Hand-over note: visit to a chain of outdoor activity centres

They want a new bat game. The ball flies itself: a quadcopter in an open ball-shaped cage, which players knock about on a marked field. Between hits it holds its place or flies where the game sends it. They would take 1,000 balls a year.

What they asked for:
- No more than 330 mm across and 800 g ready to fly, so that children can play it and it packs into their kit bags.
- Four minutes of hover on a charge, with lift of at least twice its weight, to recover from a hit.
- The centres own chargers for 14.8 V four-cell lithium packs with XT60 and five-pin balance plugs. Packs must be changed on the field with the cage left whole.
- A 1.5 m fall onto a hard court, in any attitude, is normal play. It should fly on afterwards.
- Bat faces are flat and at least 150 mm across. They must not reach the blades.
- Staff repair a broken cage on site with hand tools.
- The game runs from a phone. The ball must know its place on the field to half a metre; the centres can supply correction data. Players must see a signal light on it.
- The supervisor carries a radio remote. Its stop switch must stop all rotors even if the software hangs. If the radio link is lost, the ball must come down by itself.
- Use is outdoors on dry days, 0 to 35 °C, on grass and hard courts, in full sun.

Money: they will pay about 900 euros a ball. We need a built cost of 450 euros or less, with any tools written off over three years. The electronics will take a large share of that, so the structure has to be cheap to make and quick to put together.

The designer's answer:

## What a hit and a fall ask for

I design for 710 g with the pack, an estimate to be weighed. That is 7.0 N, or 1.74 N a rotor in hover. A 1.5 m fall brings 0.71 × 9.81 × 1.5 = 10.4 J. If the cage gives 45 mm on landing, the mean force is 10.4 / 0.045 = 230 N. On its side the ball is stiffer, and I estimate peaks up to 1,200 N, to be tested. Falls size the structure; flight hardly loads it.

## A cage that staff can mend

The cage is a football lattice, 300 mm across and 288 mm high, standing on a pentagon.

| Cage | For | Against |
|---|---|---|
| Two moulded half balls | one seam | 300 mm tool; one broken bar scraps half a cage |
| Rods in moulded nodes | light | 90 rods and 60 nodes to join |
| **Twelve equal pentagons, each with five half bars** | one small tool; one panel replaced at a time | 30 seams to tie |

The cost aim settles it: one mould makes 12,000 panels a year. Each seam has two lugs and a 2.5 × 1 mm cable tie. Staff cut five ties to free a panel, or seven where it also holds the frame.

The hexagons are about 98 mm wide between the bars, and 95 mm at the tie heads. A 150 mm bat face stays out when it strikes flat, and a pack passes through.

I also weigh a gimbal that keeps the rotors level while the cage rolls. Two rings of the rim's section weigh about 34 g each (2π × 134.6 × 3.2 × 11 mm, at 1.13 g/cm³). That takes 710 g to nearly 780 g before any pivots, and a dented ring would jam. The cage is fixed to the frame.

## Rotors that fit inside

The motors stand on a 120 mm square and carry 76 mm propellers. The tips sweep to 123 mm from the ball's centre. The bars begin at 144 mm, and the tie heads reach in to about 135 mm, so at least 12 mm stays free.

Larger propellers would hover on less power. At 102 mm, on the same centres, the tips reach 136 mm and enter the tie heads' zone. Pulled in to restore the gap, neighbouring tips meet. Eight blades make up for some of the small diameter.

| Rotor chain | Needed | Given |
|---|---|---|
| Torque in hover | 20 mN m at 19,500 rpm | motor: 25 mN m lasting |
| Torque at full throttle | 45 mN m; more on a fresh pack | motor: 45 mN m peak, so no margin; a fresh pack would bring about 45 × 14 / 12 = 53, so the controller must cap the throttle; fresh pack to be tested |
| Current a rotor | 12 A; 14 A on a fresh pack | motor 15 A, driver 20 A, fuse 25 A |
| Current in all | 4 × 14 = 56 A | XT60: 60 A |
| Arm root | 4.2 N × 47 mm = 0.2 N m | about 2 MPa in the cored section |

The drive is direct. The motor's own two ball bearings carry the propeller. Left- and right-hand nuts tighten as they run.

Hover takes 0.020 × 2,042 rad/s = 41 W at each shaft. At about two-thirds electrical efficiency, that is 245 W for four. Four minutes need 16.3 Wh. A 1.3 Ah pack holds 19.2 Wh; a 1.0 Ah pack holds only 14.8 Wh.

## A frame that bends before it breaks

The frame has an outer rim, an inner ring through the motor pods, four arms, three spokes and a centre plate.

| Frame | Verdict |
|---|---|
| Carbon plate with separate cage seats and pods | stiff, but many pieces to cut and join |
| Glass-filled PA6 moulding | stiffer, but breaks at a few per cent strain |
| **Unfilled, impact-modified PA6 moulding** | less stiff, but bends far before it breaks |

In a side fall the rim meets the floor soon after the cage flattens. I estimate local strain up to 25% there, so unfilled PA6 wins. One moulding also replaces a bench of small joints. Its tool is spread over 3,000 balls.

Five level cage bars sit in forks on the rim. A cradle lies under each bar, and two saddles reach over it. In an upright landing the saddles push on the bar, while ten ties only keep it in place. The cradle ends short of the saddles, so neither is an undercut.

Arms and plate are cored from below under a 2.2 mm roof. The inner arms are 16 mm wide and 7.5 mm deep at the root, the outer arms 11 × 6 mm. A shelf at the right is left spare.

## Materials and processes

| Piece | Material | Process | What it asks of the shape |
|---|---|---|---|
| Frame | PA6 | injection moulding | mostly 1° draft; central sprue drilled out |
| Cage panel, 12 | PC, for blows, frost and sun | injection moulding, drilled eyes | parting through the middle of the bars |
| Four circuit boards | FR4 | etched and assembled | 1.6 mm thick |
| Battery pad | EPDM | die cutting | flat outline |
| Three other pads | foam | die cutting | flat outline |
| Motors, propellers, drivers, pack, ties, straps | – | bought | standard faces |

## Position, and a compass away from the current

Single-band satellite reception errs by metres. I use a two-band receiver that accepts corrections, with an active antenna.

Placed on the board stack, the compass would sit about 25 mm from the battery leads. At 56 A and 7.2 mm spacing they make 2 × 10⁻⁷ × 56 × 0.0072 / 0.025² = 130 µT, against the earth's 50 µT. On a shelf at the left rim it is over 100 mm away from them and sees under 10 µT of their field. The front left motor is nearer, so the compass must be tested with the rotors running. The price is balance: the 29 g antenna alone moves the centre of mass 29 × 121.5 / 710 = 5 mm to the left.

Power board and flight controller stand on four silicone bobbins in the middle. The game computer rides on the inner ring. The remote's receiver can't hear a phone, so the game computer carries a Bluetooth module of its own, 15.5 × 10.5 mm, on its right end.

## Stopping, and keeping wires out of the blades

The remote's stop switch raises an output of the radio receiver, which has its own wire to the break input of the timer that makes the motor signals. It ends all four signals whatever the program does. On a lost link the ball holds for three seconds, then lands.

Leads are tied to arms, ring, spoke and battery stop, so that no free length reaches a propeller. The pack's own leads are cut short for the same reason. Loose strap ends are pressed onto their loops before flight.

## Building it and opening it again

1. Screw the motors on from below, then fit the drivers and wraps.
2. Build the board stack; fit the game computer, receivers and light.
3. Plug in and tie the leads; fit the propellers, then strap in the pack.
4. Press five lower panels into the forks and tie them. Add the other seven, then tie the 30 seams.
5. Connect the XT60 last.

The pack is changed through a hexagon by unplugging the XT60 and opening two straps.

## Check against the brief

| Target | Verdict |
|---|---|
| 330 mm | met: 300 mm, about 302 mm over the frame ties |
| 800 g | 710 g estimated without the grille, which can't have all of the 90 g left, as the next two rows show; to be tested by weighing |
| Four minutes of hover | to be tested; 16.3 of 19.2 Wh leaves little in hand for the grille's weight and drag: at 800 g, hover would take 16.3 × (800 / 710)^1.5 = 19.5 Wh |
| Lift twice the weight | to be tested; 4 × 4.2 / 7.0 = 2.4 estimated, but 2.2 if lift grows with speed squared from hover; the grille's weight and drag lower both: at 800 g the second is 2.2 × 710 / 800 = 1.95, before any drag |
| Centres' chargers, pack change | voltage and plugs met; pack passes the 95 mm opening, but reach to the buckles is to be tested |
| 1.5 m fall in any attitude | **missed**: on the upper side beside a rotor, the cage may touch the blades from about 0.5 m; cure: the rotor grille below. The ball can also come to rest tilted on a hexagon or upside down, and nothing in the model rights it yet; a way, such as reversing rotors, must be worked out |
| Bat faces off the blades | **missed** edge-on: a bat's edge or corner can enter a hexagon; a flat face can't, but whether a hard hit pushes the cage onto the blades is to be tested; cure: the rotor grille below |
| Repair on site | met: cutters, new ties and a spare panel |
| Half a metre | to be tested with corrections |
| Phone, signal light | Bluetooth module and light fitted; range, and the light in sun, to be tested; the motor on the same arm hides the light from the far side, so a second one must go opposite |
| Stop switch, lost link | to be tested |
| Dry days, 0 to 35 °C | to be tested, with the sleeved drivers' heat measured in full sun; the PC must be a UV-stabilised grade; motors and boards are open, so wet grass is a risk, and the boards need a protective coating |
| 450 euros | not costed, and the grille adds to it; parts, labour and tools over 3,000 balls must be summed before release; served by one panel mould, a one-piece frame and stock drive parts |

Weak spots, all still open:
- A hand or a bat's edge can enter a hexagon, and play rules and the stop switch come too late for a finger. No ball may be released until the frame carries a stiff grille round, over and under the rotors that keeps out fingers and bat corners, holds off the cage in a 1.5 m fall, and leaves the ball four minutes of hover and lift of twice its weight.
- After hard side falls the rim may keep a set of some millimetres, and single ties may be overloaded. Staff must look them over. Such falls are normal play, so rim and seams must be strengthened until they bear repeated ones.
- The antenna's corner is about 2 mm inside the cage's inner face, so a fall on the left can strike it. Before the frame's tool is cut, it must move inward and to the middle of the gap between the left rotors, clear of their grille and out of the flattened cage's reach. The model still lacks the grille and still has the antenna in its old place.
- Unfilled PA6 makes a soft frame. Its lowest vibration, estimated near 30 Hz, must be checked against the controller's tuning; if the two clash, arms and rim need deeper sections.

design.py (build123d, millimetres) builds the pieces and their assembly, and ends with product, the parts list, where each made piece names the folder of its shop programs. Its other words: bodies: what moves as one, the first standing still; joins: how the copies of a body hold; joints: a tree, each at 0 in the pose drawn; flexible: thin and springy; cables: drawn only; order: each copy with the way it comes from, and how far; show: about six seconds of the product at work; yearly: how many are made in a year; spec: the ratings, loads, sizes and flows of such a product; drives: what moves each axis; balances: it walks, flies, swims or balances. Part 1 of 2:

FILE: design.py
"""Self-flying game ball: a quadcopter on a ring frame, in a cage of twelve tied pentagon panels."""
import math

from build123d import *


sin, cos, tan = (lambda angle, f=f: f(math.radians(angle)) for f in (math.sin, math.cos, math.tan))
ON = (Align.CENTER, Align.CENTER, Align.MIN)
UNDER = (Align.CENTER, Align.CENTER, Align.MAX)
PLAY, PLUG_GRIP = 0.05, 0.04

# Cage: a truncated icosahedron that stands on a pentagon
CAGE_D, CENTRE = 300, 144.1
BAR_W, BAR_DEEP, BAR_EDGE, CROTCH_R = 6.4, 5.8, 2.7, 2
LUG_W, LUG_HIGH, LUG_TIP, LUG_R = 5.2, 4.8, 4.6, 2
EYE_D, EYE_DEEP, EYE_UNDER = 2.8, 9, 1.7  # round and drilled, as the mould has no slanted slides
KEY_W, KEY_LONG, KEY_HIGH, KEY_AT, KEY_PLAY = 1.2, 4.4, 0.5, 1, 0.15  # key and groove in each seam
CAGE_R, CAGE_IN = (CAGE_D - BAR_DEEP) / 2, CAGE_D / 2 - BAR_DEEP
PANEL_STEP = math.degrees(math.atan(2))
SEAM = PANEL_STEP / 2
NODE = math.degrees(math.atan2(sin(PANEL_STEP), 2 + cos(PANEL_STEP)))
SIDE = math.degrees(math.atan(tan(NODE) * cos(36)))
SEAT_DIP = 90 - PANEL_STEP - SIDE
TIE_W, TIE_T, TIE_HEAD = 2.5, 1, (4, 4.6, 3.6)

# Frame
DRAFT, WALL = 1, 2.2
RIM_IN, RIM_OUT, RIM_LOW, RIM_TOP = 133, 136.2, 115, 126
LIP_OUT, LIP_HIGH = 137.2, 1.4  # inside the plane on which a hexagon of the cage rests
SEAT_OUT, SEAT_LOW, SEAT_TOP, SEAT_R = 143.6, 113.6, 118.2, 3.3
SEAT_ARC = 16  # the cradle ends short of the saddles, which would be undercuts over it
SADDLE_ANGLE, SADDLE_T, SADDLE_OUT, SADDLE_TIP, SHUT_OFF = 9, 4, 144, 1.8, 3.5  # two cheeks of each seat reach over the bar
SEAT_TIE_ANGLE, SEAT_SLOT_R, SEAT_SLOT, CHEEK_T, PAD_OUT, PAD_ARC = 5, 137.8, (1.6, 3.2), 1.6, 140.5, 28
DECK_LOW, DECK_TOP, BLEND_R = 119, 125, 3
KEEL_LOW, KEEL_R = 117.5, (52, 68)  # plate and inner arms are deeper than the deck, and run out to it between these radii
RING_IN, RING_OUT = 79, 85
ARM_W, INNER_ARM_W, SPOKE_W = 11, 16, 7
PLATE, PLATE_R, SPRUE_HOLE = (79, 54), 16, 6
LEG_T, THIN_LEG_T, RIB_T, RIB_X, RIB_Y, RIB_DRAFT, POCKET_R = 3, 2, 1.8, (9.5, 31), 4.6, 0.5, 0.8  # cored and ribbed underside
STOP_W, STOP_LOW = (20, 16), 106  # an end stop for the battery at each end of the plate
SHELF_T, SHELF_HOLE, SHELF_HOLES = 3, 2.5, (8, 18)
# from and to in x, from and to in y, and the top
SHELVES = {"spare": (116, 150, -14, 14, RIM_TOP), "satellite": (-150, -104, -30.5, 4, RIM_TOP), "radio": (-98, -74, 24, 36, DECK_TOP)}
MOTOR_PITCH, POD_D, POD_TOP, POD_FLOOR, POD_HOLE = 120, 27.4, 129.5, 2.5, 8
GUSSET_W, GUSSET_LONG = 8, 5
MOTOR_R = MOTOR_PITCH / math.sqrt(2)
LABEL, LABEL_R = (15, 7.5, 0.2), 113

# Motor: a stock 2204 outrunner, four M2 on a 16 mm circle
BASE_D, BASE_HIGH, BASE_WEB, BASE_LUG_W, GAP_R = 26, 3.5, 1.5, 5, 5
BOLT_CIRCLE, BOLT_D, BOLT_LONG, BOLT_HOLE = 16, 2, 6, 2.4
SHOULDER_D, TUBE_TOP, JOURNAL_D, COLLAR_D, CLIP_D, CLIP_T = 11, 12.5, 3, 7, 6, 0.6
STATOR_D, STATOR_BORE, STATOR_LOW, STATOR_HIGH, TEETH = 22, 9, 7.5, 4, 12
YOKE_D, TOOTH_W, SHOE_T, SLOT_GAP, COIL_R, COIL_W, COIL_END = 12, 1.6, 0.7, 1.4, (6.3, 10), (3.1, 4.6), 1.4
BELL_D, MAGNET_IN, KEEPER_LOW, BELL_LOW = 26.5, 22.4, 4.2, 6
BELL_UNDER, BELL_TOP, BELL_EDGE, HUB_D, HUB_TOP = 14.2, 15.6, 0.8, 10, 17.8
VENTS, VENT_R, VENT_W, VENT_ARC = 6, 8.5, 4.4, 18
SHAFT_D, SHAFT_LOW, SHAFT_TOP, THREAD_LOW, THREAD_PITCH = 5, -1.8, 32, 23, 0.8  # M5 propeller shaft
EDGE = 0.3

# Propeller: a stock one of 76 mm with eight blades and a 5 mm bore
BLADES, PROP_PITCH, PROP_HUB, ROOT_ANGLE, CAMBER, TRAILING_EDGE = 8, 70, 7, 50, 0.03, 0.2
# radius, chord and thickness; the root flares into the hub
BLADE = [(4, 7.6, 2.3), (6.5, 7.2, 1.6), (10, 7.6, 1.2), (16, 9.4, 1), (23, 10.6, 0.85), (30, 9.8, 0.7), (35, 7.6, 0.55), (37.9, 4.4, 0.45)]
AEROFOIL = [(0.03, 0.56), (0.12, 0.86), (0.3, 1), (0.55, 0.85), (0.8, 0.5)]  # share of the chord from the nose, and of the thickness there
NUT_AF, NUT_FLANGE, NUT_HIGH = 8, 10.4, 5.8

# Board stack: 30.5 x 30.5 mm, M3
BOARD_T, STACK_SIDE, STACK_CORNER, STACK_PITCH, M3, M3_HOLE = 1.6, 36, 3, 30.5, 3, 3.2
POST_AF, POST_HIGH, POST_STUD, POST_THREAD, SPACER_HIGH, M3_NUT = 5.5, 7, 6, 5.6, 8, (5.5, 2.4)
DAMPER_D, DAMPER_HIGH, DAMPER_FACE, DAMPER_STUD = 7.5, 6, (6.5, 0.5), 5  # a bobbin: nothing but silicone lies between its two studs
POWER_Z = DECK_TOP + POST_HIGH + DAMPER_HIGH
CONTROL_Z = POWER_Z + BOARD_T + SPACER_HIGH
POWER_TOP, CONTROL_TOP = POWER_Z + BOARD_T, CONTROL_Z + BOARD_T
PIN_PITCH, PIN_W, XH_PITCH = 2.54, 0.64, 2.5  # pin headers; JST XH
GH_PITCH, GH_DEEP, GH_HIGH, GH_MOUTH = 1.25, 4.05, 4.25, 2.45  # JST GH
SHROUD_T, SHROUD_DEEP, PLUG_LONG, PLUG_KEY = 1, 4.5, 14, (1.2, 0.6)  # the 2.54 mm plugs are keyed and latch in shrouds
GH_AT = STACK_SIDE / 2 - GH_MOUTH - 0.8
# x, y and the turn of each socket; at 0 its mouth looks toward -y
CONTROL_PORTS = {"usb": (-6.3, -15.2, 0), "game": (5.5, -GH_AT, 0), "satellite": (-GH_AT, -5, -90), "radio": (-GH_AT, 6.1, -90),
                 "power": (-6.8, GH_AT, 180), "light": (GH_AT, -6.5, 90), "debug": (4.8, 13.4, 0), "motors": (12.8, 4.2, 90)}
SUPPLY_PAD_X, SUPPLY_PAD_Y, SUPPLY_HOLE, BATTERY_PAD, BATTERY_HOLE = {"plus": 7, "minus": 2.3}, 15, 1.5, (14.5, 3.6), 2.8
POWER_PORT = (-GH_AT, 0, -90)

# Motor drivers on the inner arms; radii count from the middle of the ball
DRIVER_R, DRIVER_W, DRIVER_T, CHIP_T = (27, 55), 12, 1.2, 1.6
SLEEVE_R, SLEEVE_T, WRAP_R, WRAP_T, WRAP_TOP, WRAP_HALF, WRAP_TIE_R = (26, 47), 0.3, (47, 70), 0.4, 134, 9.8, 49.5
DRIVER_Z = DECK_TOP + SLEEVE_T + CHIP_T
HARNESS_D, HARNESS_Z, LIGHT_TIE_R = 2.8, 123.5, 109  # the room for a harness under a tie, and its height beside an arm
HARNESS_SIDE = WRAP_HALF + WRAP_T + HARNESS_D / 2

# Game computer, satellite receiver, radio and light
GAME, GAME_AT, GAME_CORNER, GAME_HOLE, GAME_PINS, GAME_ROWS = (50.8, 22.86), (-6, -83), 2.54, 2.5, 16, 20.32  # Feather outline
GAME_PAD, GAME_TIE_X, RING_TIE_ANGLE = (30, 10, 8), -8.5, 290
PHONE_RADIO = (15.5, 10.5, 2)  # a Bluetooth module on the right end of the game computer
GAME_REAR = {"supply": (1, 2), "header": (4, 9), "link": (14, 3)}  # first place and number of pins in the rear row
PIN_LONG, PIN_TAIL, PIN_HOLE = 5, 3, 1
GAME_Z = DECK_TOP + GAME_PAD[2]
SAT, SAT_AT, SAT_CORNER = (38, 43), (-112, -22.5), 1
SAT_PORTS = {"antenna": (14, -1.55, 90), "link": (19 - GH_MOUTH - 0.8, -13, 90)}
PEG_D, PEG_HIGH, PEG_PLAY, PEGS = 2, 2.2, 0.25, [(-126, -4), (-108, -4)]  # two pegs of the shelf locate the board
MODULE, SPACER, SPACER_AT = (17, 22, 2.4), (24, 25, 5), (-117, -18)
PATCH, TOP_PATCH, PATCH_T, PATCH_AT = 35, 25, 4, (-121.5, -13.5)
AMPLIFIER = (25, 25, 3)  # the antenna's own amplifier, in a shield under the ceramic
SPACER_Z = RIM_TOP + BOARD_T + MODULE[2]
PATCH_Z = SPACER_Z + SPACER[2] + AMPLIFIER[2]
# A tie lies on each ledge of the antenna, and leans in through a hole of the board
PATCH_TIES = {"left": (PATCH_AT[0] - (PATCH + TOP_PATCH) / 4, 33), "right": (PATCH_AT[0] + (PATCH + TOP_PATCH) / 4, -15)}
TIE_HOLE, SPOKE_TIE_X, COAX_D = 4.8, -90, 1.8  # the antenna's lead is tied to the left spoke
TIE_HOLES = [(x + (PATCH_Z + PATCH_T - RIM_TOP - BOARD_T / 2) * tan(lean), PATCH_AT[1] - PATCH / 2 - 1.4) for x, lean in PATCH_TIES.values()]
SMA_AXIS, SMA_D, SMA_END, SMA_PLUG_END = 6.3, 6.35, 11.5, 25
RADIO, RADIO_AT, TAPE, RADIO_TIE_X = (28, 14, 5), (-86, 30), (23, 11, 1), -90
LIGHT, LIGHT_R, PAD_CORNER = (11, 13, 11), 127, 1.5

# Battery: four cells, strapped in for flight
BATTERY, BATTERY_EDGE, GRIP_T, GRIP_SPINE = (72, 35, 28), 3, 2, 12
STRAP_X, STRAP_W, STRAP_T, STRAP_SLOT_Y, STRAP_SLOT = 20, 16, 1.2, 8.4, (17, 2.4)
BUCKLE, BUCKLE_WINDOW = (24, 11, 2.4), (17, 3.6)
BATTERY_TOP = KEEL_LOW - GRIP_T
BATTERY_LOW = BATTERY_TOP - BATTERY[2]
XT60, XT60_IN, XT60_PINS = (15.6, 8.1, 16), 7.5, 7.2
XT60_MINUS = 1  # XT60: minus lies at the chamfered end, here toward +X, and plus at the square end
BATTERY_LEAD_D, POWER_TIE_Z = 3.2, KEEL_LOW - TIE_W / 2 - PLAY
XT60_AT = Location((71, -5, 88)) * Rot(0, 0, -14) * Rot(0, 153, 0) * Rot(0, 0, 90)
BALANCE_AT = Location((50, 14, 103)) * Rot(0, 90, 0) * Rot(0, 0, 90)


def polar(r, angle):
    return (r * cos(angle), r * sin(angle))


def turned(*profile):
    """A round body from its half section, as radius and height."""
    with BuildPart() as body:
        with BuildSketch(Plane.XZ):
            Polygon(*profile, align=None)
        revolve(axis=Axis.Z)
    return body.part


# ---------------------------------------------------------------- cage

SEAMS = [Rot(0, 0, 72 * k) * Rot(0, SEAM, 0) for k in range(5)]


def seam_key(side, play):
    with BuildPart() as key:
        with BuildSketch(Plane.XZ.offset(-side * KEY_AT)):
            with BuildLine():
                half, middle = KEY_LONG / 2 + play, CAGE_R - 0.3
                arc = ThreePointArc((0, middle - half), (side * (KEY_HIGH + play), middle), (0, middle + half))
                Line(arc @ 0, arc @ 1)
            make_face()
        extrude(amount=KEY_W / 2 + play, both=True)
    return key.part


def make_cage_panel(eyes=True):
    """A pentagon with five half bars, about the middle of the cage. Each half bar ends in a lug for a tie."""
    with BuildSketch() as outline:
        for grow, mode in ((BAR_W / 2, Mode.ADD), (-BAR_W / 2, Mode.SUBTRACT)):
            corner, side = CAGE_R * sin(NODE) + grow / cos(33), CAGE_R * sin(SIDE) + grow
            with BuildLine():
                for k in range(5):
                    ThreePointArc(polar(corner, 72 * k), polar(side, 72 * k + 36), polar(corner, 72 * k + 72))
            make_face(mode=mode)
        with PolarLocations(CAGE_R * sin(NODE), 5):
            Rectangle(40, BAR_W, align=(Align.MIN, Align.CENTER))
        fillet([v for v in outline.vertices() if Vector(v).length < CAGE_R * sin(NODE) + 10], CROTCH_R)
    with BuildPart() as lug:
        with BuildSketch(Plane.XZ) as flank:
            tip, root = CAGE_IN - LUG_HIGH, CAGE_R - 1
            Polygon((-LUG_TIP, tip), (2, tip), (2, root), (-LUG_TIP - (root - tip) * tan(SEAM + 3), root), align=None)
            fillet(flank.vertices().sort_by(Axis.X)[1], LUG_R)
        extrude(amount=LUG_W / 2, both=True)
        draft(lug.faces().filter_by(Axis.Y), Plane.XY.offset(CAGE_IN), -2)
    key, groove = seam_key(1, 0), seam_key(-1, KEY_PLAY)
    with BuildPart() as panel:
        with BuildSketch(Plane.XZ):
            with BuildLine():
                outer, inner = CenterArc((0, 0), CAGE_D / 2, 45, 35), CenterArc((0, 0), CAGE_IN, 45, 35)
                Line(outer @ 0, inner @ 0)
                Line(outer @ 1, inner @ 1)
            make_face()
        revolve(axis=Axis.Z)
        extrude(outline.sketch, CAGE_D, mode=Mode.INTERSECT)
        ends = [e for f in panel.faces().sort_by(Axis.Z)[:5] for e in f.edges()]
        fillet([e for f in panel.faces().filter_by(GeomType.SPHERE) for e in f.edges() if e not in ends], BAR_EDGE)
        with Locations(*SEAMS):
            add(lug.part)
            with Locations((0, 0, CAGE_R)):
                Box(30, 20, 30, align=(Align.MIN, Align.CENTER, Align.CENTER), mode=Mode.SUBTRACT)
            if eyes:
                with Locations(Location((0, 0, CAGE_IN - EYE_UNDER), (0, 90, 0))):
                    Cylinder(EYE_D / 2, 2 * EYE_DEEP, mode=Mode.SUBTRACT)
            add(key)
            add(groove, mode=Mode.SUBTRACT)
    return panel.part


def hull(*points):
    with BuildSketch() as room:
        Polygon(*points, align=None)
    return room.sketch


def cable_tie(room, head, turn=0):
    """A 2.5 mm tie round a room in the XZ plane, its tail cut off at the head; no teeth or pawl"""
    with BuildPart() as tie:
        with BuildSketch(Plane.XZ):
            add(room)
            offset(amount=TIE_T)
            add(room, mode=Mode.SUBTRACT)
        extrude(amount=TIE_W / 2, both=True)
        with Locations(Location((head[0], 0, head[1]), (0, turn, 0))):
            with BuildPart(mode=Mode.PRIVATE) as lock:
                Box(*TIE_HEAD)
                fillet(lock.edges().filter_by(Axis.Z), 0.8)
                Box(TIE_T, TIE_W, TIE_HEAD[2] / 2 + 1, align=ON)
            add(lock.part)
    return tie.part


def make_cage_tie():
    top, low = CAGE_IN - EYE_UNDER - TIE_T / 2, CAGE_IN - LUG_HIGH - PLAY
    with BuildSketch() as room:
        with Locations((0, (top + low) / 2)):
            SlotCenterToCenter(2 * LUG_TIP + 3.2, top - low)
    return cable_tie(room.sketch, (LUG_TIP + 3.2, low - 1.3), 150)


def seat_bar(angle):
    """Radius and height of the middle of a level bar of the cage, at an angle from the middle of its seat."""
    dip = math.degrees(math.atan(tan(SEAT_DIP) * cos(angle)))
    return CAGE_R * cos(dip), CENTRE - CAGE_R * sin(dip)


def make_frame_tie():
    bar, inner, low = seat_bar(0), SEAT_SLOT_R + TIE_T / 2 + 0.1, SEAT_LOW - PLAY
    with BuildSketch() as room:
        with Locations((bar[0], bar[1] + 0.1)):
            Circle(SEAT_R + PLAY)
        Polygon((inner, low), (SEAT_OUT + 0.5, low), (bar[0] + 2.4, SEAT_TOP - 2.1), (bar[0] - 1.6, SEAT_TOP + 3.1), (inner, SEAT_TOP + PLAY), align=None)
    return cable_tie(room.sketch, (inner + 3, low - 2), 180)


# ---------------------------------------------------------------- frame

ARMS = {"front left": 225, "front right": 315, "rear right": 45, "rear left": 135}
SPOKES = (90, 180, 270)
SEATS = [180 + 72 * k for k in range(5)]
STRAP_SLOTS = GridLocations(2 * STRAP_X, 2 * STRAP_SLOT_Y, 2, 2).locations
SADDLES = [Rot(0, 0, a + s * SADDLE_ANGLE) for a in SEATS for s in (-1, 1)]


def frame_hollows():
    """What the core leaves free under the deck and in the pods."""
    pod_room, ceiling, low = POD_D / 2 - WALL, DECK_TOP - WALL, KEEL_LOW - 1
    with BuildSketch() as plate:
        RectangleRounded(PLATE[0] - 2 * LEG_T, PLATE[1] - 2 * LEG_T, PLATE_R - LEG_T)
        for x in RIB_X:
            with GridLocations(2 * x, 1, 2, 1):
                Rectangle(RIB_T, PLATE[1], mode=Mode.SUBTRACT)
        with GridLocations(1, 2 * RIB_Y, 1, 2):
            Rectangle(PLATE[0], RIB_T, mode=Mode.SUBTRACT)
    with BuildSketch(Plane.XY.offset(low)) as plan:
        Circle(RING_OUT - THIN_LEG_T)
        Circle(RING_IN + THIN_LEG_T, mode=Mode.SUBTRACT)
        with Locations(*(Rot(0, 0, a) for a in SPOKES)), Locations(((RING_OUT + RIM_IN) / 2, 0)):
            SlotOverall(RIM_IN - RING_OUT - 2, SPOKE_W - 2 * THIN_LEG_T)
        with PolarLocations((MOTOR_R + RIM_IN) / 2, 4, 45):
            SlotOverall(RIM_IN - MOTOR_R - 2, ARM_W - 2 * LEG_T)
        with PolarLocations(MOTOR_R / 2, 4, 45), GridLocations(1, (INNER_ARM_W - LEG_T) / 2, 1, 2):
            Rectangle(MOTOR_R, (INNER_ARM_W - 3 * LEG_T) / 2)
        with GridLocations(MOTOR_PITCH, MOTOR_PITCH, 2, 2):
            Circle(POD_D / 2 + 0.5, mode=Mode.SUBTRACT)
        RectangleRounded(*PLATE, PLATE_R, mode=Mode.SUBTRACT)
        add(plate.sketch)
        fillet(plan.vertices(), POCKET_R)
    with BuildPart() as hollows:
        for pocket in plan.sketch.faces():
            with BuildPart() as hollow:
                extrude(pocket, ceiling - low, dir=(0, 0, 1))
                draft([f for f in hollow.faces() if abs(f.normal_at().Z) < 0.5], Plane.XY.offset(DECK_LOW), RIB_DRAFT)
        with Locations((0, 0, DECK_LOW - 1)), GridLocations(MOTOR_PITCH, MOTOR_PITCH, 2, 2):
            high = POD_TOP - POD_FLOOR - DECK_LOW + 1
            Cone(pod_room, pod_room - high * tan(DRAFT), high, align=ON)
    return hollows.part


def saddle(under=False):
    """A cheek of the rim that reaches over the cage's bar, and bears on it in a landing; or the room under it."""
    r, z = seat_bar(SADDLE_ANGLE)
    tip, low = z + math.sqrt(SEAT_R ** 2 - (r - SADDLE_OUT) ** 2), RIM_LOW - 0.5
    with BuildSketch() as room:
        with BuildLine():
            seat = RadiusArc((r - SEAT_R * cos(10), z + SEAT_R * sin(10)), (SADDLE_OUT, tip), SEAT_R)
            Polyline(seat @ 1, (SADDLE_OUT + 1, tip), (SADDLE_OUT + 1.5, low), (PAD_OUT + 0.1, low), seat @ 0)
        make_face()
    with BuildPart() as cheek:
        with BuildSketch(Plane.XZ):
            if under:
                add(room.sketch)
            else:
                Polygon((RIM_OUT - 1, RIM_LOW), (PAD_OUT + 1, RIM_LOW), (SADDLE_OUT, tip - 1), (SADDLE_OUT, tip + SADDLE_TIP), (RIM_OUT - 1, RIM_TOP - 0.3), align=None)
                add(room.sketch, mode=Mode.SUBTRACT)
        extrude(amount=SADDLE_T, both=True)
        with BuildSketch(Plane.YZ), Locations((0, low)):
            Trapezoid(SADDLE_T + 2 * (z - low) * tan(SHUT_OFF), RIM_TOP - low, 90 - SHUT_OFF, align=(Align.CENTER, Align.MIN))
        extrude(amount=CAGE_D / 2, mode=Mode.INTERSECT)
    return cheek.part


def frame_seat():
    """A pad on the rim with a cheek in its middle, and on it a cradle that lies under a level bar of the cage."""
    with BuildPart() as seat:
        for out, arc in ((PAD_OUT, PAD_ARC), (SEAT_OUT, SEAT_ARC)):
            with BuildSketch(Plane.XZ.rotated((0, 0, -arc / 2))):
                Polygon((RIM_IN + 2, SEAT_LOW), (out, SEAT_LOW), (out, RIM_LOW), (out - 0.06, SEAT_TOP), (RIM_IN + 2, SEAT_TOP), align=None)
                with Locations(seat_bar(0)):
                    Circle(SEAT_R, mode=Mode.SUBTRACT)
            revolve(axis=Axis.Z, revolution_arc=arc)
        with BuildSketch(Plane.XZ):
            Polygon((RIM_OUT - 1, SEAT_TOP - 1), (PAD_OUT - 0.3, SEAT_TOP - 1), (PAD_OUT - 0.3, SEAT_TOP + 1), (RIM_OUT - 1, SEAT_TOP + 3), align=None)
        extrude(amount=CHEEK_T / 2, both=True)
    return seat.part


def shelf_outline(x0, x1, y0, y1, grow=0):
    with BuildSketch() as outline:
        with Locations(((x0 + x1) / 2, (y0 + y1) / 2)):
            RectangleRounded(x1 - x0 + 2 * grow, y1 - y0 + 2 * grow, BLEND_R + grow)
        Circle(RIM_IN + 1, mode=Mode.INTERSECT)
    return outline.sketch


def battery_stop():
    """The end wall of the plate, carried down past the battery's end."""
    with BuildPart() as stop:
        for z, wide, thin in ((KEEL_LOW, STOP_W[0], 0.1), (STOP_LOW, STOP_W[1], 0.1 + 2 * (KEEL_LOW - STOP_LOW) * tan(DRAFT))):
            with BuildSketch(Plane.XY.offset(z)), Locations(((PLATE[0] - LEG_T) / 2, 0)):
                RectangleRounded(LEG_T - thin, wide, 1)
        loft()
    return stop.part


def make_frame(sprue_hole=True):
    """One moulding: rim with five seats, inner ring, four arms with their pods, three spokes, three shelves and the centre plate with its battery stops."""
    lean = tan(DRAFT)
    with BuildPart() as deck:
        with BuildSketch(Plane.XY.offset(DECK_LOW)) as plan:
            Circle(RIM_OUT - 1)
            Circle(RIM_IN + 0.4, mode=Mode.SUBTRACT)
            Circle(RING_OUT)
            Circle(RING_IN, mode=Mode.SUBTRACT)
            RectangleRounded(*PLATE, PLATE_R)
            with PolarLocations(MOTOR_R, 4, 45):
                Rectangle(MOTOR_R, INNER_ARM_W, align=(Align.MAX, Align.CENTER))
                Rectangle(RIM_IN + 1 - MOTOR_R, ARM_W, align=(Align.MIN, Align.CENTER))
                Circle(POD_D / 2 - 0.6)
            with Locations(*(Rot(0, 0, a) for a in SPOKES)), Locations((RING_IN + 2, 0)):
                Rectangle(RIM_IN - RING_IN - 1, SPOKE_W, align=(Align.MIN, Align.CENTER))
            windows = [Face(w.offset_2d(-BLEND_R).offset_2d(BLEND_R)) for w in plan.sketch_local.face().inner_wires()]
            Circle(RIM_OUT - 1)
            add(windows, mode=Mode.SUBTRACT)
        extrude(amount=DECK_TOP - DECK_LOW)
        draft([f for f in deck.faces() if abs(f.normal_at().Z) < 0.5], Plane.XY.offset(DECK_LOW), DRAFT)
    with BuildPart() as keel:
        with Locations((0, 0, KEEL_LOW)):
            Cone(*KEEL_R, DECK_LOW - KEEL_LOW, align=ON)
        extrude(plan.sketch, KEEL_LOW - DECK_LOW - 1, mode=Mode.INTERSECT)
        with PolarLocations(0, 2):
            add(battery_stop())
    rim = turned((RIM_IN + (DECK_LOW - RIM_LOW) * lean, RIM_LOW), (LIP_OUT, RIM_LOW), (LIP_OUT, RIM_LOW + LIP_HIGH), (RIM_OUT + 0.1, RIM_LOW + LIP_HIGH),
                 (RIM_OUT + 0.1 - (RIM_TOP - RIM_LOW - LIP_HIGH) * lean, RIM_TOP), (RIM_IN + (RIM_TOP - DECK_LOW) * lean, RIM_TOP), (RIM_IN, DECK_LOW))
    with BuildPart() as pod:
        with Locations((0, 0, DECK_LOW)):
            Cone(POD_D / 2, POD_D / 2 - (POD_TOP - DECK_LOW) * lean, POD_TOP - DECK_LOW, align=ON)
        with BuildSketch(Plane.XZ):
            Polygon((POD_D / 2 - 2, DECK_TOP - 1), (POD_D / 2 + GUSSET_LONG, DECK_TOP - 1), (POD_D / 2 - 2, POD_TOP - 0.2), align=None)
        extrude(amount=GUSSET_W / 2, both=True)
    with BuildPart() as shelves:
        for *sides, top in SHELVES.values():
            with BuildSketch(Plane.XY.offset(top - SHELF_T)):
                add(shelf_outline(*sides))
            extrude(amount=SHELF_T)
        # Under its shelf the left spoke lies in the core, and widens upward
        with BuildSketch(Plane.YZ.offset(SHELVES["satellite"][1])), Locations((0, DECK_LOW)):
            Trapezoid(SPOKE_W + 2 * (DECK_TOP - DECK_LOW) * lean, DECK_TOP - DECK_LOW, 90 - DRAFT, rotation=180, align=(Align.CENTER, Align.MAX))
        extrude(amount=-RIM_IN - 1 - SHELVES["satellite"][1])
        with Locations(((SHELVES["spare"][0] + RIM_IN) / 2 - 0.5, 0, RIM_TOP)), GridLocations(*SHELF_HOLES, 2, 2):
            Hole(SHELF_HOLE / 2)
        with Locations(*((*at, RIM_TOP) for at in PEGS)):
            Cylinder(PEG_D / 2, PEG_HIGH, align=ON)
        chamfer(shelves.edges().group_by(Axis.Z)[-1], EDGE)
    seat, cheek, hollows = frame_seat(), saddle(), frame_hollows()
    with BuildPart() as frame:
        add(deck.part)
        add(keel.part)
        add(rim)
        with PolarLocations(MOTOR_R, 4, 45):
            add(pod.part)
        add(shelves.part)
        with PolarLocations(0, 5, SEATS[0]):
            add(seat)
        with Locations(*SADDLES):
            add(cheek)
        add(hollows, mode=Mode.SUBTRACT)
        with BuildSketch(Plane.XY.offset(DECK_TOP - WALL)):
            with GridLocations(MOTOR_PITCH, MOTOR_PITCH, 2, 2):
                Circle(POD_HOLE / 2)
                with PolarLocations(BOLT_CIRCLE / 2, 4):
                    Circle(BOLT_HOLE / 2)
            with GridLocations(STACK_PITCH, STACK_PITCH, 2, 2):
                Circle(M3_HOLE / 2 + 0.1)
            with Locations(*STRAP_SLOTS):
                RectangleRounded(*STRAP_SLOT, 0.5)
        extrude(amount=POD_TOP - DECK_LOW, mode=Mode.SUBTRACT)
        with BuildSketch(Plane.XY.offset(SEAT_LOW)):
            with Locations(*(Rot(0, 0, a + s * SEAT_TIE_ANGLE) for a in SEATS for s in (-1, 1))), Locations((SEAT_SLOT_R, 0)):
                Rectangle(*SEAT_SLOT)
        extrude(amount=SEAT_TOP - SEAT_LOW, taper=-DRAFT, mode=Mode.SUBTRACT)
        if sprue_hole:
            with Locations((0, 0, DECK_TOP)):
                Hole(SPRUE_HOLE / 2)
    return frame.part


def make_arm_label():
    with BuildPart() as label:
        Box(*LABEL, align=ON)
    return label.part


# ---------------------------------------------------------------- motor

def make_motor_base():
    """Carries the stator, and two ball bearings in its tube. The leads leave between its four screw lugs."""
    bore, tube = (JOURNAL_D + PLAY) / 2, STATOR_BORE / 2
    with BuildPart() as base:
        add(turned((bore, 0), (BASE_D / 2 - EDGE, 0), (BASE_D / 2, EDGE), (BASE_D / 2, BASE_HIGH), (SHOULDER_D / 2, BASE_HIGH), (SHOULDER_D / 2, STATOR_LOW),
                   (tube, STATOR_LOW), (tube, TUBE_TOP), (bore, TUBE_TOP)))
        with BuildSketch(Plane.XY.offset(BASE_WEB)):
            with GridLocations(BASE_D + BASE_LUG_W, BASE_D + BASE_LUG_W, 2, 2):
                RectangleRounded(BASE_D, BASE_D, GAP_R)
        extrude(amount=BASE_HIGH - BASE_WEB, mode=Mode.SUBTRACT)
        with Locations((0, 0, BASE_HIGH)), PolarLocations(BOLT_CIRCLE / 2, 4):
            Hole(BOLT_D / 2)
    return base.part


def make_ring(outside, bore, high):
    with BuildPart() as ring:
        Cylinder(outside / 2, high, align=ON)
        Hole(bore / 2)
    return ring.part


def make_stator():
    with BuildPart() as stator:
        with BuildSketch(Plane.XY.offset(STATOR_LOW)):
            Circle(STATOR_D / 2)
            Circle(STATOR_D / 2 - SHOE_T, mode=Mode.SUBTRACT)
            with PolarLocations(STATOR_D / 2, TEETH, 180 / TEETH):
                Rectangle(3 * SHOE_T, SLOT_GAP, mode=Mode.SUBTRACT)
            with PolarLocations(0, TEETH):
                Rectangle((STATOR_D - SHOE_T) / 2, TOOTH_W, align=(Align.MIN, Align.CENTER))
            Circle(YOKE_D / 2)
            Circle(STATOR_BORE / 2, mode=Mode.SUBTRACT)
        extrude(amount=STATOR_HIGH)
    return stator.part


def make_winding():
    """Twelve coils, and the ring of jumpers that links them."""
    middle = STATOR_LOW + STATOR_HIGH / 2
    with BuildPart() as coil:
        for r, wide in zip(COIL_R, COIL_W):
            with BuildSketch(Plane.YZ.offset(r)), Locations((0, middle)):
                RectangleRounded(wide, STATOR_HIGH + 2 * COIL_END, COIL_END)
        loft()
        with Locations((0, 0, middle)):
            Box(STATOR_D, TOOTH_W, STATOR_HIGH, mode=Mode.SUBTRACT)
    jumpers = make_ring(2 * COIL_R[0] + 2, 2 * COIL_R[0] - 0.6, 0.8)
    with BuildPart() as winding:
        with PolarLocations(0, TEETH):
            add(coil.part)
        with Locations((0, 0, STATOR_LOW - COIL_END - 0.3)):
            add(jumpers)
    return winding.part


def make_motor_bell():
    """Crown with six vents, and under it the flux ring with its magnets."""
    with BuildPart() as bell:
        add(turned((SHAFT_D / 2, BELL_UNDER), (MAGNET_IN / 2, BELL_UNDER), (MAGNET_IN / 2, BELL_LOW), (BELL_D / 2, BELL_LOW), (BELL_D / 2, BELL_TOP - BELL_EDGE),
                   (BELL_D / 2 - BELL_EDGE, BELL_TOP), (HUB_D / 2 + 1, BELL_TOP), (HUB_D / 2, BELL_TOP + 1), (HUB_D / 2, HUB_TOP), (SHAFT_D / 2, HUB_TOP)))
        with BuildSketch(Plane.XY.offset(BELL_UNDER)):
            with PolarLocations(0, VENTS):
                SlotArc(Edge.make_circle(VENT_R, start_angle=-VENT_ARC / 2, end_angle=VENT_ARC / 2), VENT_W)
        extrude(amount=HUB_TOP - BELL_UNDER, mode=Mode.SUBTRACT)
    return bell.part


def make_keeper_ring():
    """The bright ring that closes the rotor under its magnets."""
    return turned((MAGNET_IN / 2, KEEPER_LOW), (BELL_D / 2 - EDGE, KEEPER_LOW), (BELL_D / 2, KEEPER_LOW + EDGE), (BELL_D / 2, BELL_LOW), (MAGNET_IN / 2, BELL_LOW))


def make_motor_shaft():
    """Journal with its clip under the base, collar under the bell, and the M5 propeller shaft of either hand."""
    journal, shank, clip = JOURNAL_D / 2, SHAFT_D / 2, -PLAY - CLIP_T
    return turned((0, SHAFT_LOW), (journal, SHAFT_LOW), (journal, clip), (CLIP_D / 2, clip), (CLIP_D / 2, -PLAY), (journal, -PLAY), (journal, TUBE_TOP), (COLLAR_D / 2, TUBE_TOP),
                  (COLLAR_D / 2, BELL_UNDER), (shank, BELL_UNDER), (shank, SHAFT_TOP - 2 * EDGE), (shank - 2 * EDGE, SHAFT_TOP), (0, SHAFT_TOP))


def blade_section(hand, r, chord, thick):
    """Points across and up, from the trailing edge over the back, round the nose, and along the underside."""
    angle = min(math.degrees(math.atan(PROP_PITCH / (2 * math.pi * r))), ROOT_ANGLE)
    back = [(share, max(part * thick, TRAILING_EDGE) / 2) for share, part in (*AEROFOIL, (1, 0))]
    for share, half in (*back[::-1], (0, 0), *((share, -half) for share, half in back)):
        ahead, up = (0.5 - share) * chord, 4 * CAMBER * chord * share * (1 - share) + half
        yield hand * (ahead * cos(angle) - up * sin(angle)), PROP_HUB / 2 + ahead * sin(angle) + up * cos(angle)


def make_propeller(hand):
    """hand 1 lifts when it turns anticlockwise, seen from above; hand -1 clockwise."""
    with BuildPart() as blade:
        for station in BLADE:
            with BuildSketch(Plane.YZ.offset(station[0])):
                with BuildLine():
                    points = list(blade_section(hand, *station))
                    skin = Spline(*points)
                    Line(skin @ 1, skin @ 0)
                make_face()
        loft()
    with BuildPart() as propeller:
        Cone(HUB_D / 2 + PROP_HUB * tan(DRAFT), HUB_D / 2, PROP_HUB, align=ON)
        with PolarLocations(0, BLADES):
            add(blade.part)
        Hole(SHAFT_D / 2)
    return propeller.part


def make_propeller_ccw():
    return make_propeller(1)


def make_propeller_cw():
    return make_propeller(-1)


def make_propeller_nut():
    with BuildPart() as nut:
        with BuildSketch():
            RegularPolygon(NUT_AF / 2, 6, major_radius=False)
        extrude(amount=NUT_HIGH - 1.2)
        add(turned((0, 0), (NUT_FLANGE / 2, 0), (NUT_FLANGE / 2, 0.7), (NUT_AF / 2 - 0.2, 1.4), (NUT_AF / 2 - 0.2, NUT_HIGH - 0.6), (NUT_AF / 2 - 0.8, NUT_HIGH), (0, NUT_HIGH)))
        Hole(SHAFT_D / 2)
    return nut.part


def make_screw(d, long, head_d, head_high, key, crown):
    with BuildPart() as screw:
        Cylinder(head_d / 2, head_high, align=ON)
        fillet(screw.edges().sort_by(Axis.Z)[-1], crown)
        Cylinder(d / 2, long, align=UNDER)
        with BuildSketch(Plane.XY.offset(head_high)):
            RegularPolygon(key / 2, 6, major_radius=False)
        extrude(amount=-0.6 * head_high, mode=Mode.SUBTRACT)
    return screw.part


# ---------------------------------------------------------------- boards and what stands on them

def make_standoff(high, stud=0):
    """With a stud downward, if it has one."""
    with BuildPart() as post:
        with BuildSketch():
            RegularPolygon(POST_AF / 2, 6, major_radius=False)
        extrude(amount=high)
        with Locations((0, 0, high)):
            Hole(M3 / 2, POST_THREAD if stud else high)
        if stud:
            Cylinder(M3 / 2, stud, align=UNDER)
    return post.part


def make_plate_nut():
    with BuildPart() as nut:
        with BuildSketch():
            RegularPolygon(M3_NUT[0] / 2, 6, major_radius=False)
            Circle(M3 / 2, mode=Mode.SUBTRACT)
        extrude(amount=M3_NUT[1])
    return nut.part


def make_damper():
    with BuildPart() as rubber:
        with Locations((0, 0, DAMPER_FACE[1])):
            Cylinder(DAMPER_D / 2, DAMPER_HIGH - 2 * DAMPER_FACE[1], align=ON)
        fillet(rubber.edges().filter_by(GeomType.CIRCLE), (DAMPER_D - DAMPER_FACE[0]) / 2)
    return rubber.part


def make_damper_stud():
    """The steel face that is bonded to an end of the damper, with its stud upward."""
    with BuildPart() as stud:
        Cylinder(DAMPER_FACE[0] / 2, DAMPER_FACE[1], align=UNDER)
        Cylinder(M3 / 2, DAMPER_STUD, align=ON)
        chamfer(stud.edges().sort_by(Axis.Z)[-1], EDGE)
    return stud.part


def board(size, corner, holes, d):
    with BuildPart() as bare:
        with BuildSketch():
            RectangleRounded(*size, corner)
            with Locations(*holes):
                Circle(d / 2, mode=Mode.SUBTRACT)
        extrude(amount=BOARD_T)
    return bare.part


STACK_HOLES = [(i * STACK_PITCH / 2, j * STACK_PITCH / 2) for i in (-1, 1) for j in (-1, 1)]
GAME_HOLES = [(GAME_CORNER - GAME[0] / 2, j * (GAME[1] / 2 - GAME_CORNER)) for j in (-1, 1)]
# for each row of pins: its middle on the board, and their number
GAME_ROW = {"front": ((0, -GAME_ROWS / 2), GAME_PINS),
            **{name: (((first + (count - GAME_PINS) / 2 - 1) * PIN_PITCH, GAME_ROWS / 2), count) for name, (first, count) in GAME_REAR.items()}}
SAT_HOLES = {d: [(x - SAT_AT[0], y - SAT_AT[1]) for x, y in places] for d, places in ((TIE_HOLE, TIE_HOLES), (PEG_D + PEG_PLAY, PEGS))}


def make_flight_controller():
    return board((STACK_SIDE, STACK_SIDE), STACK_CORNER, STACK_HOLES, M3_HOLE)


def make_power_board():
    """With plated holes for the battery's leads and the drivers'."""
    with BuildPart() as bare:
        add(make_flight_controller())
        for x in SUPPLY_PAD_X.values():
            with GridLocations(2 * x, 2 * SUPPLY_PAD_Y, 2, 2):
                Hole(SUPPLY_HOLE / 2)
        with Locations((BATTERY_PAD[0], 0)), GridLocations(1, 2 * BATTERY_PAD[1], 1, 2):
            Hole(BATTERY_HOLE / 2)
    return bare.part


def make_game_computer():
    with BuildPart() as bare:
        add(board(GAME, GAME_CORNER, GAME_HOLES, GAME_HOLE))
        for at, count in GAME_ROW.values():
            with Locations(at), GridLocations(PIN_PITCH, 1, count, 1):
                Hole(PIN_HOLE / 2)
    return bare.part


def make_satellite_receiver():
    with BuildPart() as bare:
        with BuildSketch():
            RectangleRounded(*SAT, SAT_CORNER)
            for d, places in SAT_HOLES.items():
                with Locations(*places):
                    Circle(d / 2, mode=Mode.SUBTRACT)
        extrude(amount=BOARD_T)
    return bare.part


def gh_room(pins):
    return ((pins - 1) * GH_PITCH + 2.5, 3.2, 2.8)


def make_gh_socket(pins):
    with BuildPart() as socket:
        with Locations((0, -GH_MOUTH, 0)):
            Box((pins - 1) * GH_PITCH + 4.5, GH_DEEP, GH_HIGH, align=(Align.CENTER, Align.MIN, Align.MIN))
            with Locations((0, 0, 0.6)):
                Box(*gh_room(pins), align=(Align.CENTER, Align.MIN, Align.MIN), mode=Mode.SUBTRACT)
    return socket.part


def make_gh_plug(pins):
    wide, deep, high = gh_room(pins)
    with BuildPart() as plug:
        with Locations((0, -GH_MOUTH, 0.6)):
            Box(wide + PLUG_GRIP, deep, high, align=(Align.CENTER, Align.MIN, Align.MIN))
            Box(wide, 2.4, high, align=(Align.CENTER, Align.MAX, Align.MIN))
            with Locations((0, -0.4, high)):
                Box(wide - 3, 2, 0.9, align=(Align.CENTER, Align.MAX, Align.MIN))
    return plug.part


def make_debug_socket():
    with BuildPart() as socket:
        Box(12.4, 5.75, 7, align=ON)
        with Locations((0, 0, 1.8)):
            Box(10.8, 4.2, 7, align=ON, mode=Mode.SUBTRACT)
            with GridLocations(XH_PITCH, 1, 4, 1):
                Box(PIN_W, PIN_W, 4.2, align=ON)
    return socket.part


def make_usb_socket():
    with BuildPart() as socket:
        with BuildSketch(Plane.XZ.offset(-1.7)):
            Polygon((-3.75, 2.5), (-3.75, 1), (-2.7, 0), (2.7, 0), (3.75, 1), (3.75, 2.5), align=None)
        extrude(amount=5)
        offset(amount=-0.3, openings=socket.faces().sort_by(Axis.Y)[0])
        with Locations((0, 1.5, 1.6)):
            Box(5, 3.8, 0.6, align=(Align.CENTER, Align.MAX, Align.CENTER))
    return socket.part


MOTOR_HEADER_Y = -PIN_PITCH / 2 - 1.5


def make_motor_header():
    """Two rows of four pins, bent to point over the board's edge."""
    with BuildPart() as header:
        with Locations((0, MOTOR_HEADER_Y, 0)):
            Box(4 * PIN_PITCH, PIN_PITCH, 2 * PIN_PITCH, align=(Align.CENTER, Align.MAX, Align.MIN))
        for row in (0, 1):
            y, z = (row - 0.5) * PIN_PITCH, (row + 0.5) * PIN_PITCH
            with GridLocations(PIN_PITCH, 1, 4, 1), Locations((0, y + PIN_W / 2, z)):
                Box(PIN_W, y - MOTOR_HEADER_Y + PIN_PITCH + SHROUD_DEEP - 0.5, PIN_W, align=(Align.CENTER, Align.MAX, Align.CENTER))
                Box(PIN_W, PIN_W, z, align=(Align.CENTER, Align.MAX, Align.MAX))
    return header.part


def plug_outline(ways, rows, grow=0):
    """With a key at one end of the latch's side, so that it goes in one way only."""
    with BuildSketch() as outline:
        Rectangle(ways * PIN_PITCH + 2 * grow, rows * PIN_PITCH + 2 * grow)
        with Locations(((ways * PIN_PITCH - PLUG_KEY[0]) / 2, rows * PIN_PITCH / 2)):
            Rectangle(PLUG_KEY[0] + 2 * grow, 2 * (PLUG_KEY[1] + grow))
    return outline.sketch


def make_pin_plug(ways, rows=1):
    """A crimp housing with the thumb piece of its latch; the pins enter at z = 0."""
    with BuildPart() as plug:
        extrude(plug_outline(ways, rows), -PLUG_LONG)
        with Locations((0, rows * PIN_PITCH / 2, -SHROUD_DEEP - 0.5)):
            Box(PIN_PITCH, 1.5, 5, align=(Align.CENTER, Align.MIN, Align.MAX))
        with GridLocations(PIN_PITCH, PIN_PITCH, ways, rows):
            Box(PIN_W - PLUG_GRIP, PIN_W, 6.5, align=UNDER, mode=Mode.SUBTRACT)
    return plug.part


def make_shroud(ways, rows=1):
    """Stands round the plug, from the foot of the pins at z = 0."""
    with BuildPart() as shroud:
        Box(ways * PIN_PITCH + 2 * SHROUD_T, rows * PIN_PITCH + 2 * SHROUD_T, SHROUD_DEEP, align=UNDER)
        extrude(plug_outline(ways, rows, PLAY), -SHROUD_DEEP, mode=Mode.SUBTRACT)
    return shroud.part


def make_motor_shroud():
    with BuildPart() as shroud:
        add(make_shroud(4, 2))
        Box(4 * PIN_PITCH + 2 * SHROUD_T, 2 * PIN_PITCH, PIN_PITCH, align=ON)
        Box(4 * PIN_PITCH, 2 * PIN_PITCH, PIN_PITCH, align=ON, mode=Mode.SUBTRACT)
    return shroud.part


def make_pin_socket(ways):
    """A shrouded header that hangs under a board, whose underside is at z = 0."""
    with BuildPart() as socket:
        Box(ways * PIN_PITCH + 2 * SHROUD_T, PIN_PITCH + 2 * SHROUD_T, PIN_PITCH, align=UNDER)
        with Locations((0, 0, -PIN_PITCH)):
            add(make_shroud(ways))
        with GridLocations(PIN_PITCH, 1, ways, 1), Locations((0, 0, PIN_TAIL)):
            Box(PIN_W, PIN_W, PIN_TAIL + PIN_PITCH + SHROUD_DEEP - 0.5, align=UNDER)
    return socket.part


def make_pin_header(pins):
    with BuildPart() as header:
        Box(pins * PIN_PITCH, PIN_PITCH, PIN_PITCH, align=UNDER)
        with GridLocations(PIN_PITCH, 1, pins, 1):
            Box(PIN_W - PLUG_GRIP, PIN_W, PIN_PITCH, align=UNDER, mode=Mode.SUBTRACT)
    return header.part


def make_header_pin():
    with BuildPart() as pin:
        with Locations((0, 0, PIN_TAIL)):
            Box(PIN_W, PIN_W, PIN_TAIL + PIN_PITCH + PIN_LONG, align=UNDER)
    return pin.part


def make_antenna_socket():
    with BuildPart() as socket:
        Box(7, 7, SMA_AXIS + 3.5, align=ON)
        with Locations(Location((0, 0, SMA_AXIS), (90, 0, 0))):
            Cylinder(SMA_D / 2, SMA_END, align=ON)
    return socket.part


def make_antenna_plug():
    with BuildPart() as plug:
        with BuildSketch(Plane.XY.offset(SMA_END - 5)):
            RegularPolygon(4, 6, major_radius=False)
        extrude(amount=7.5)
        Cylinder(SMA_D / 2, SMA_END, align=ON, mode=Mode.SUBTRACT)
        with Locations((0, 0, SMA_END + 2.5)):
            Cone(2.8, 1.8, SMA_PLUG_END - SMA_END - 2.5, align=ON)
    return plug.part


def make_satellite_module():
    with BuildPart() as module:
        Box(*MODULE[:2], 0.8, align=ON)
        Box(MODULE[0] - 1.2, MODULE[1] - 1.2, MODULE[2], align=ON)
    return module.part


def make_phone_radio():
    """Its own antenna lies on the bare end, toward +X."""
    with BuildPart() as radio:
        Box(*PHONE_RADIO[:2], 0.8, align=ON)
        with Locations((-2, 0, 0)):
            Box(PHONE_RADIO[0] - 5, PHONE_RADIO[1] - 1, PHONE_RADIO[2], align=ON)
    return radio.part


def make_patch_antenna():
    with BuildPart() as antenna:
        for level, side in enumerate((PATCH, TOP_PATCH)):
            with BuildSketch(Plane.XY.offset(level * PATCH_T)):
                RectangleRounded(side, side, 2)
            extrude(amount=PATCH_T)
        with Locations((0, 0, 2 * PATCH_T)):
            Box(TOP_PATCH - 5, TOP_PATCH - 5, 0.1, align=ON)
            Cone(2.4, 1.2, 1, align=ON)
        Box(*AMPLIFIER, align=UNDER)
    return antenna.part


def pad(size):
    with BuildPart() as sheet:
        with BuildSketch():
            RectangleRounded(*size[:2], PAD_CORNER)
        extrude(amount=size[2])
    return sheet.part


def make_antenna_spacer():
    return pad(SPACER)


def make_game_pad():
    return pad(GAME_PAD)


def make_radio_pad():
    return pad(TAPE)


def grip_outline():
    """A spine with three cross bars; the straps pass between them."""
    inner, outer, end, wide, spine = STRAP_X - STRAP_W / 2 - 1, STRAP_X + STRAP_W / 2 + 1, BATTERY[0] / 2 - 1, BATTERY[1] / 2 - BATTERY_EDGE, GRIP_SPINE / 2
    quarter = [(end, wide), (outer, wide), (outer, spine), (inner, spine), (inner, wide)]
    half = quarter + [(-x, y) for x, y in quarter[::-1]]
    return half + [(-x, -y) for x, y in half]


def make_battery_pad():
    with BuildPart() as grip:
        with BuildSketch() as plan:
            Polygon(*grip_outline(), align=None)
            fillet(plan.vertices(), PAD_CORNER)
        extrude(amount=GRIP_T)
    return grip.part


def make_block(size, edge):
    with BuildPart() as block:
        Box(*size, align=ON)
        fillet(block.edges(), edge)
    return block.part


def make_motor_driver():
    """Along its arm: six MOSFETs on top, processor and gate driver below, solder pads at the outer end."""
    with BuildPart() as driver:
        with Locations((DRIVER_R[0], 0, DRIVER_Z)):
            Box(DRIVER_R[1] - DRIVER_R[0], DRIVER_W, DRIVER_T, align=(Align.MIN, Align.CENTER, Align.MIN))
        with Locations((DRIVER_R[0] + 10, 0, DRIVER_Z + DRIVER_T)), GridLocations(6, 5.6, 3, 2):
            Box(5, 4.6, CHIP_T, align=ON)
        with Locations((DRIVER_R[0] + 10, 0, DRIVER_Z)), GridLocations(9, 1, 2, 1):
            Box(6, 6, CHIP_T, align=UNDER)
        with Locations((DRIVER_R[1] - 2, 0, DRIVER_Z + DRIVER_T)), GridLocations(1, 3.4, 1, 3):
            Box(3.6, 2.4, 1.2, align=ON)
    return driver.part


def sleeve(room, thick, span):
    with BuildPart() as skin:
        with BuildSketch(Plane.YZ.offset(span[0])):
            add(room)
            offset(amount=thick)
            add(room, mode=Mode.SUBTRACT)
        extrude(amount=span[1] - span[0])
    return skin.part


def make_driver_sleeve():
    with BuildSketch() as room, Locations((0, DRIVER_Z + DRIVER_T / 2)):
        RectangleRounded(DRIVER_W + 0.2, DRIVER_T + 2 * CHIP_T, 1.4)
    return sleeve(room.sketch, SLEEVE_T, SLEEVE_R)


def wrap_room(grow=0):
    with BuildSketch() as room:
        half, low = INNER_ARM_W / 2 + 0.6, KEEL_LOW - PLAY
        Polygon((-half, low), (half, low), (WRAP_HALF, DECK_TOP), (WRAP_HALF, WRAP_TOP - 4), (WRAP_HALF - 4.5, WRAP_TOP), (4.5 - WRAP_HALF, WRAP_TOP),
                (-WRAP_HALF, WRAP_TOP - 4), (-WRAP_HALF, DECK_TOP), align=None)
        fillet(room.vertices().filter_by(lambda v: v.Y > DECK_LOW), 4)
        if grow:
            offset(amount=grow)
    return room.sketch


def make_arm_wrap():
    return sleeve(wrap_room(), WRAP_T, WRAP_R)


def make_wrap_tie():
    """Round the wrap, and round a harness that lies on its -X side."""
    with BuildSketch() as room:
        add(wrap_room(WRAP_T))
        out = -HARNESS_SIDE - HARNESS_D / 2
        Polygon((-INNER_ARM_W / 2, WRAP_TOP - 3), (-WRAP_HALF - WRAP_T, WRAP_TOP - 5), (out, HARNESS_Z + 1), (out, HARNESS_Z - 1), (-INNER_ARM_W / 2 - 0.8, KEEL_LOW), (-INNER_ARM_W / 2, KEEL_LOW), align=None)
    return cable_tie(room.sketch, (0, KEEL_LOW - 2.5), 180)


def bar_tie(half, top=DECK_TOP):
    """Round a bar of the deck, and round a harness that lies on its -X side."""
    low, top, half, out = DECK_LOW - PLAY, top + PLAY, half + PLAY, -half - HARNESS_D
    return cable_tie(hull((-half, low), (half, low), (half, top), (-half, top), (out, HARNESS_Z + 0.3), (out, HARNESS_Z - 1.5)), (half + 2, low + 1), 90)


def make_ring_tie():
    return bar_tie((RING_OUT - RING_IN) / 2)


def make_spoke_tie():
    """Round the spoke, and round the antenna's lead that lies on it."""
    side = [(SPOKE_W / 2 + PLAY, DECK_LOW - PLAY), (SPOKE_W / 2 + PLAY, DECK_TOP + PLAY), (0.5, DECK_TOP + COAX_D + PLAY)]
    return cable_tie(hull(*side, *((-y, z) for y, z in side[::-1])), (SPOKE_W / 2 + 2, DECK_LOW + 1), 90)


def make_light_tie():
    return bar_tie(ARM_W / 2, DECK_TOP + LABEL[2])

def make_game_tie():
    front, rear, top, low = GAME_AT[1] - GAME[1] / 2 - PLAY, GAME_AT[1] + GAME[1] / 2 + PLAY, GAME_Z + BOARD_T + PLAY, DECK_LOW - PLAY
    tips = GAME_Z + PIN_TAIL + PLAY
    room = hull((front + 0.9, tips), (front, top), (front, DECK_TOP), (-RING_OUT - 0.5, low), (0.8 - RING_IN, low), (rear, DECK_TOP), (rear, top), (rear - 0.9, tips))
    return cable_tie(room, (front + 3, low + 0.6), 207)


def make_antenna_tie(side, head_down):
    """Hangs from a ledge of the antenna at z = 0, and draws it with its spacer and the board onto the shelf."""
    lean = abs(PATCH_TIES[side][1])
    front, rear, free = PATCH_AT[1] - PATCH / 2 - PLAY, PATCH_AT[1] + PATCH / 2 + PLAY, TIE_W / 2 * tan(lean) + PLAY
    shelf, spoke = ((z - PATCH_Z - PATCH_T) / cos(lean) - free for z in (RIM_TOP - SHELF_T, DECK_LOW))
    return cable_tie(hull((front, free), (front, shelf), (-SPOKE_W / 2, spoke), (rear, spoke), (rear, free)), (front - 2, -head_down), -90)


def make_radio_tie():
    top, seat, low, half, shelf = DECK_TOP + TAPE[2] + RADIO[2] + PLAY, DECK_TOP + TAPE[2], DECK_TOP - SHELF_T - PLAY, RADIO[1] / 2 + PLAY, RADIO_AT[1] - SHELVES["radio"][2] + PLAY
    side = [(shelf, low), (half, seat), (half, top - 0.8), (half - 0.8, top)]
    return cable_tie(hull(*side, *((-x, z) for x, z in side[::-1])), (0, low - 2), 180)


def make_power_tie():
    """Round the right battery stop, and round the two leads that run down its outer face."""
    wide, inner, outer = STOP_W[0] / 2 + PLAY, PLATE[0] / 2 - LEG_T, PLATE[0] / 2
    side = [(wide, inner), (wide, outer), (BATTERY_LEAD_D - 0.6, outer + BATTERY_LEAD_D + 0.1)]
    return cable_tie(hull(*side, *((-y, x) for y, x in side[::-1])), (wide + 2, outer), 90)


def make_lead_tie():
    with BuildSketch() as room:
        SlotOverall(10.4, 2.8)
    return cable_tie(room.sketch, (-4, -3.4), 180)


# ---------------------------------------------------------------- battery

def strap_loop():
    """Over the plate between its slots, round the battery, and through the buckle."""
    side, slot, top, low = BATTERY[1] / 2 + PLAY, STRAP_SLOT_Y - STRAP_T / 2, BATTERY_TOP + PLAY, BATTERY_LOW - PLAY
    with BuildSketch() as room:
        with Locations((0, (top + low) / 2)):
            RectangleRounded(2 * side, top - low, BATTERY_EDGE)
        with Locations((0, top)):
            Rectangle(2 * slot, DECK_TOP + PLAY - top, align=(Align.CENTER, Align.MIN))
    band = sleeve(room.sketch, STRAP_T, (-STRAP_W / 2, STRAP_W / 2))
    with BuildPart() as loop:
        add(band)
        with BuildSketch(Plane.XZ.offset(side + STRAP_T / 2)), Locations((0, low)):
            RectangleRounded(*BUCKLE[:2], 2)
            RectangleRounded(*BUCKLE_WINDOW, 1, mode=Mode.SUBTRACT)
        extrude(amount=BUCKLE[2])
    return loop.part


def strap(stations):
    """The loop and its loose end, which runs through stations of x, y, z and twist. For flight the end is pressed onto the loop."""
    points = [Vector(at) for *at, _ in stations]
    with BuildPart() as tail:
        for k, (*at, twist) in enumerate(stations):
            along = (points[min(k + 1, len(points) - 1)] - points[max(k - 1, 0)]).normalized()
            across = Vector(*polar(1, twist))
            with BuildSketch(Plane(at, across - along * across.dot(along), along)):
                Rectangle(STRAP_W - 0.4, STRAP_T)
        loft()
    loop = strap_loop()
    with BuildPart() as whole:
        add(loop)
        add(tail.part)
    return whole.part


def make_left_strap():
    return strap([(0, -19.4, BATTERY_LOW - 3.5, 0), (0, -18.5, 68, 0), (0, -9, 45, 0), (0, 6, 23, 0), (0, 22, 5, 0)])


def make_right_strap():
    return strap([(0, 15.2, BATTERY_LOW - 0.5, 0), (0.5, 19, 68, 12), (3, 29, 43, 36), (9, 41, 20, 60), (22, 49, 5.5, 78), (40, 46, 1.8, 72), (60, 36, 1.6, 64)])


def xt60_outline(shrink=0):
    with BuildSketch() as outline:
        Rectangle(XT60[0] - 2 * shrink, XT60[1] - 2 * shrink)
        chamfer(outline.vertices().filter_by(lambda v: v.X * XT60_MINUS > 0), 2.4 - shrink / 2)
    return outline.sketch


def make_power_plug():
    with BuildPart() as plug:
        extrude(xt60_outline(), XT60[2])
        with BuildSketch(Plane.XY.offset(XT60[2])):
            add(xt60_outline(0.8))
        extrude(amount=-XT60_IN, mode=Mode.SUBTRACT)
    return plug.part


def make_battery_plug():
    with BuildPart() as plug:
        extrude(xt60_outline(), XT60[2] - XT60_IN)
        extrude(xt60_outline(0.8 - PLUG_GRIP / 2), -XT60_IN)
    return plug.part


def make_balance_plug():
    with BuildPart() as plug:
        Box(13.2, 4.1, 7.5, align=ON)
        Box(14.8, 5, 1, align=ON)
        with Locations((0, 0, 7.5)), GridLocations(XH_PITCH, 1, 5, 1):
            Box(1, 1, 4, align=UNDER, mode=Mode.SUBTRACT)
    return plug.part


# ---------------------------------------------------------------- places

UPPER = [Rot(0, 0, 0), *(Rot(0, 0, 72 * k) * Rot(0, PANEL_STEP, 0) * Rot(0, 0, 180) for k in range(5))]
PANELS = [Pos(0, 0, CENTRE) * flip * turn for flip in (Rot(0, 0, 0), Rot(0, 180, 0)) for turn in UPPER]
axis_of = lambda place: Plane(place).z_dir
# each seam: its two panels, and the place of its tie
CAGE_SEAMS = [(i, j, max((a * s for s in SEAMS), key=lambda seam: axis_of(seam).dot(axis_of(b))))
              for i, a in enumerate(PANELS) for j, b in enumerate(PANELS) if i < j and axis_of(a).dot(axis_of(b)) > 0.4]
FRAME_TIES = [Rot(0, 0, a + s * SEAT_TIE_ANGLE) for a in SEATS for s in (-1, 1)]
ALONG_ARMS = [Rot(0, 0, a) for a in ARMS.values()]
MOTORS = [Pos(*polar(MOTOR_R, a), POD_TOP) for a in ARMS.values()]


def port(origin, z, x, y, turn):
    return Pos(origin[0] + x, origin[1] + y, z) * Rot(0, 0, turn)


CONTROL = {name: port((0, 0), CONTROL_TOP, *at) for name, at in CONTROL_PORTS.items()}
SATELLITE = {name: port(SAT_AT, RIM_TOP + BOARD_T, *at) for name, at in SAT_PORTS.items()}
POWER_SOCKET = port((0, 0), POWER_TOP, *POWER_PORT)
GH_PORTS = [CONTROL["radio"], CONTROL["power"], CONTROL["light"], POWER_SOCKET]
WIDE_PORTS = [CONTROL["game"], CONTROL["satellite"], SATELLITE["link"]]
GAME_PLACE = {name: port(GAME_AT, GAME_Z, *at, 0) for name, (at, _) in GAME_ROW.items()}
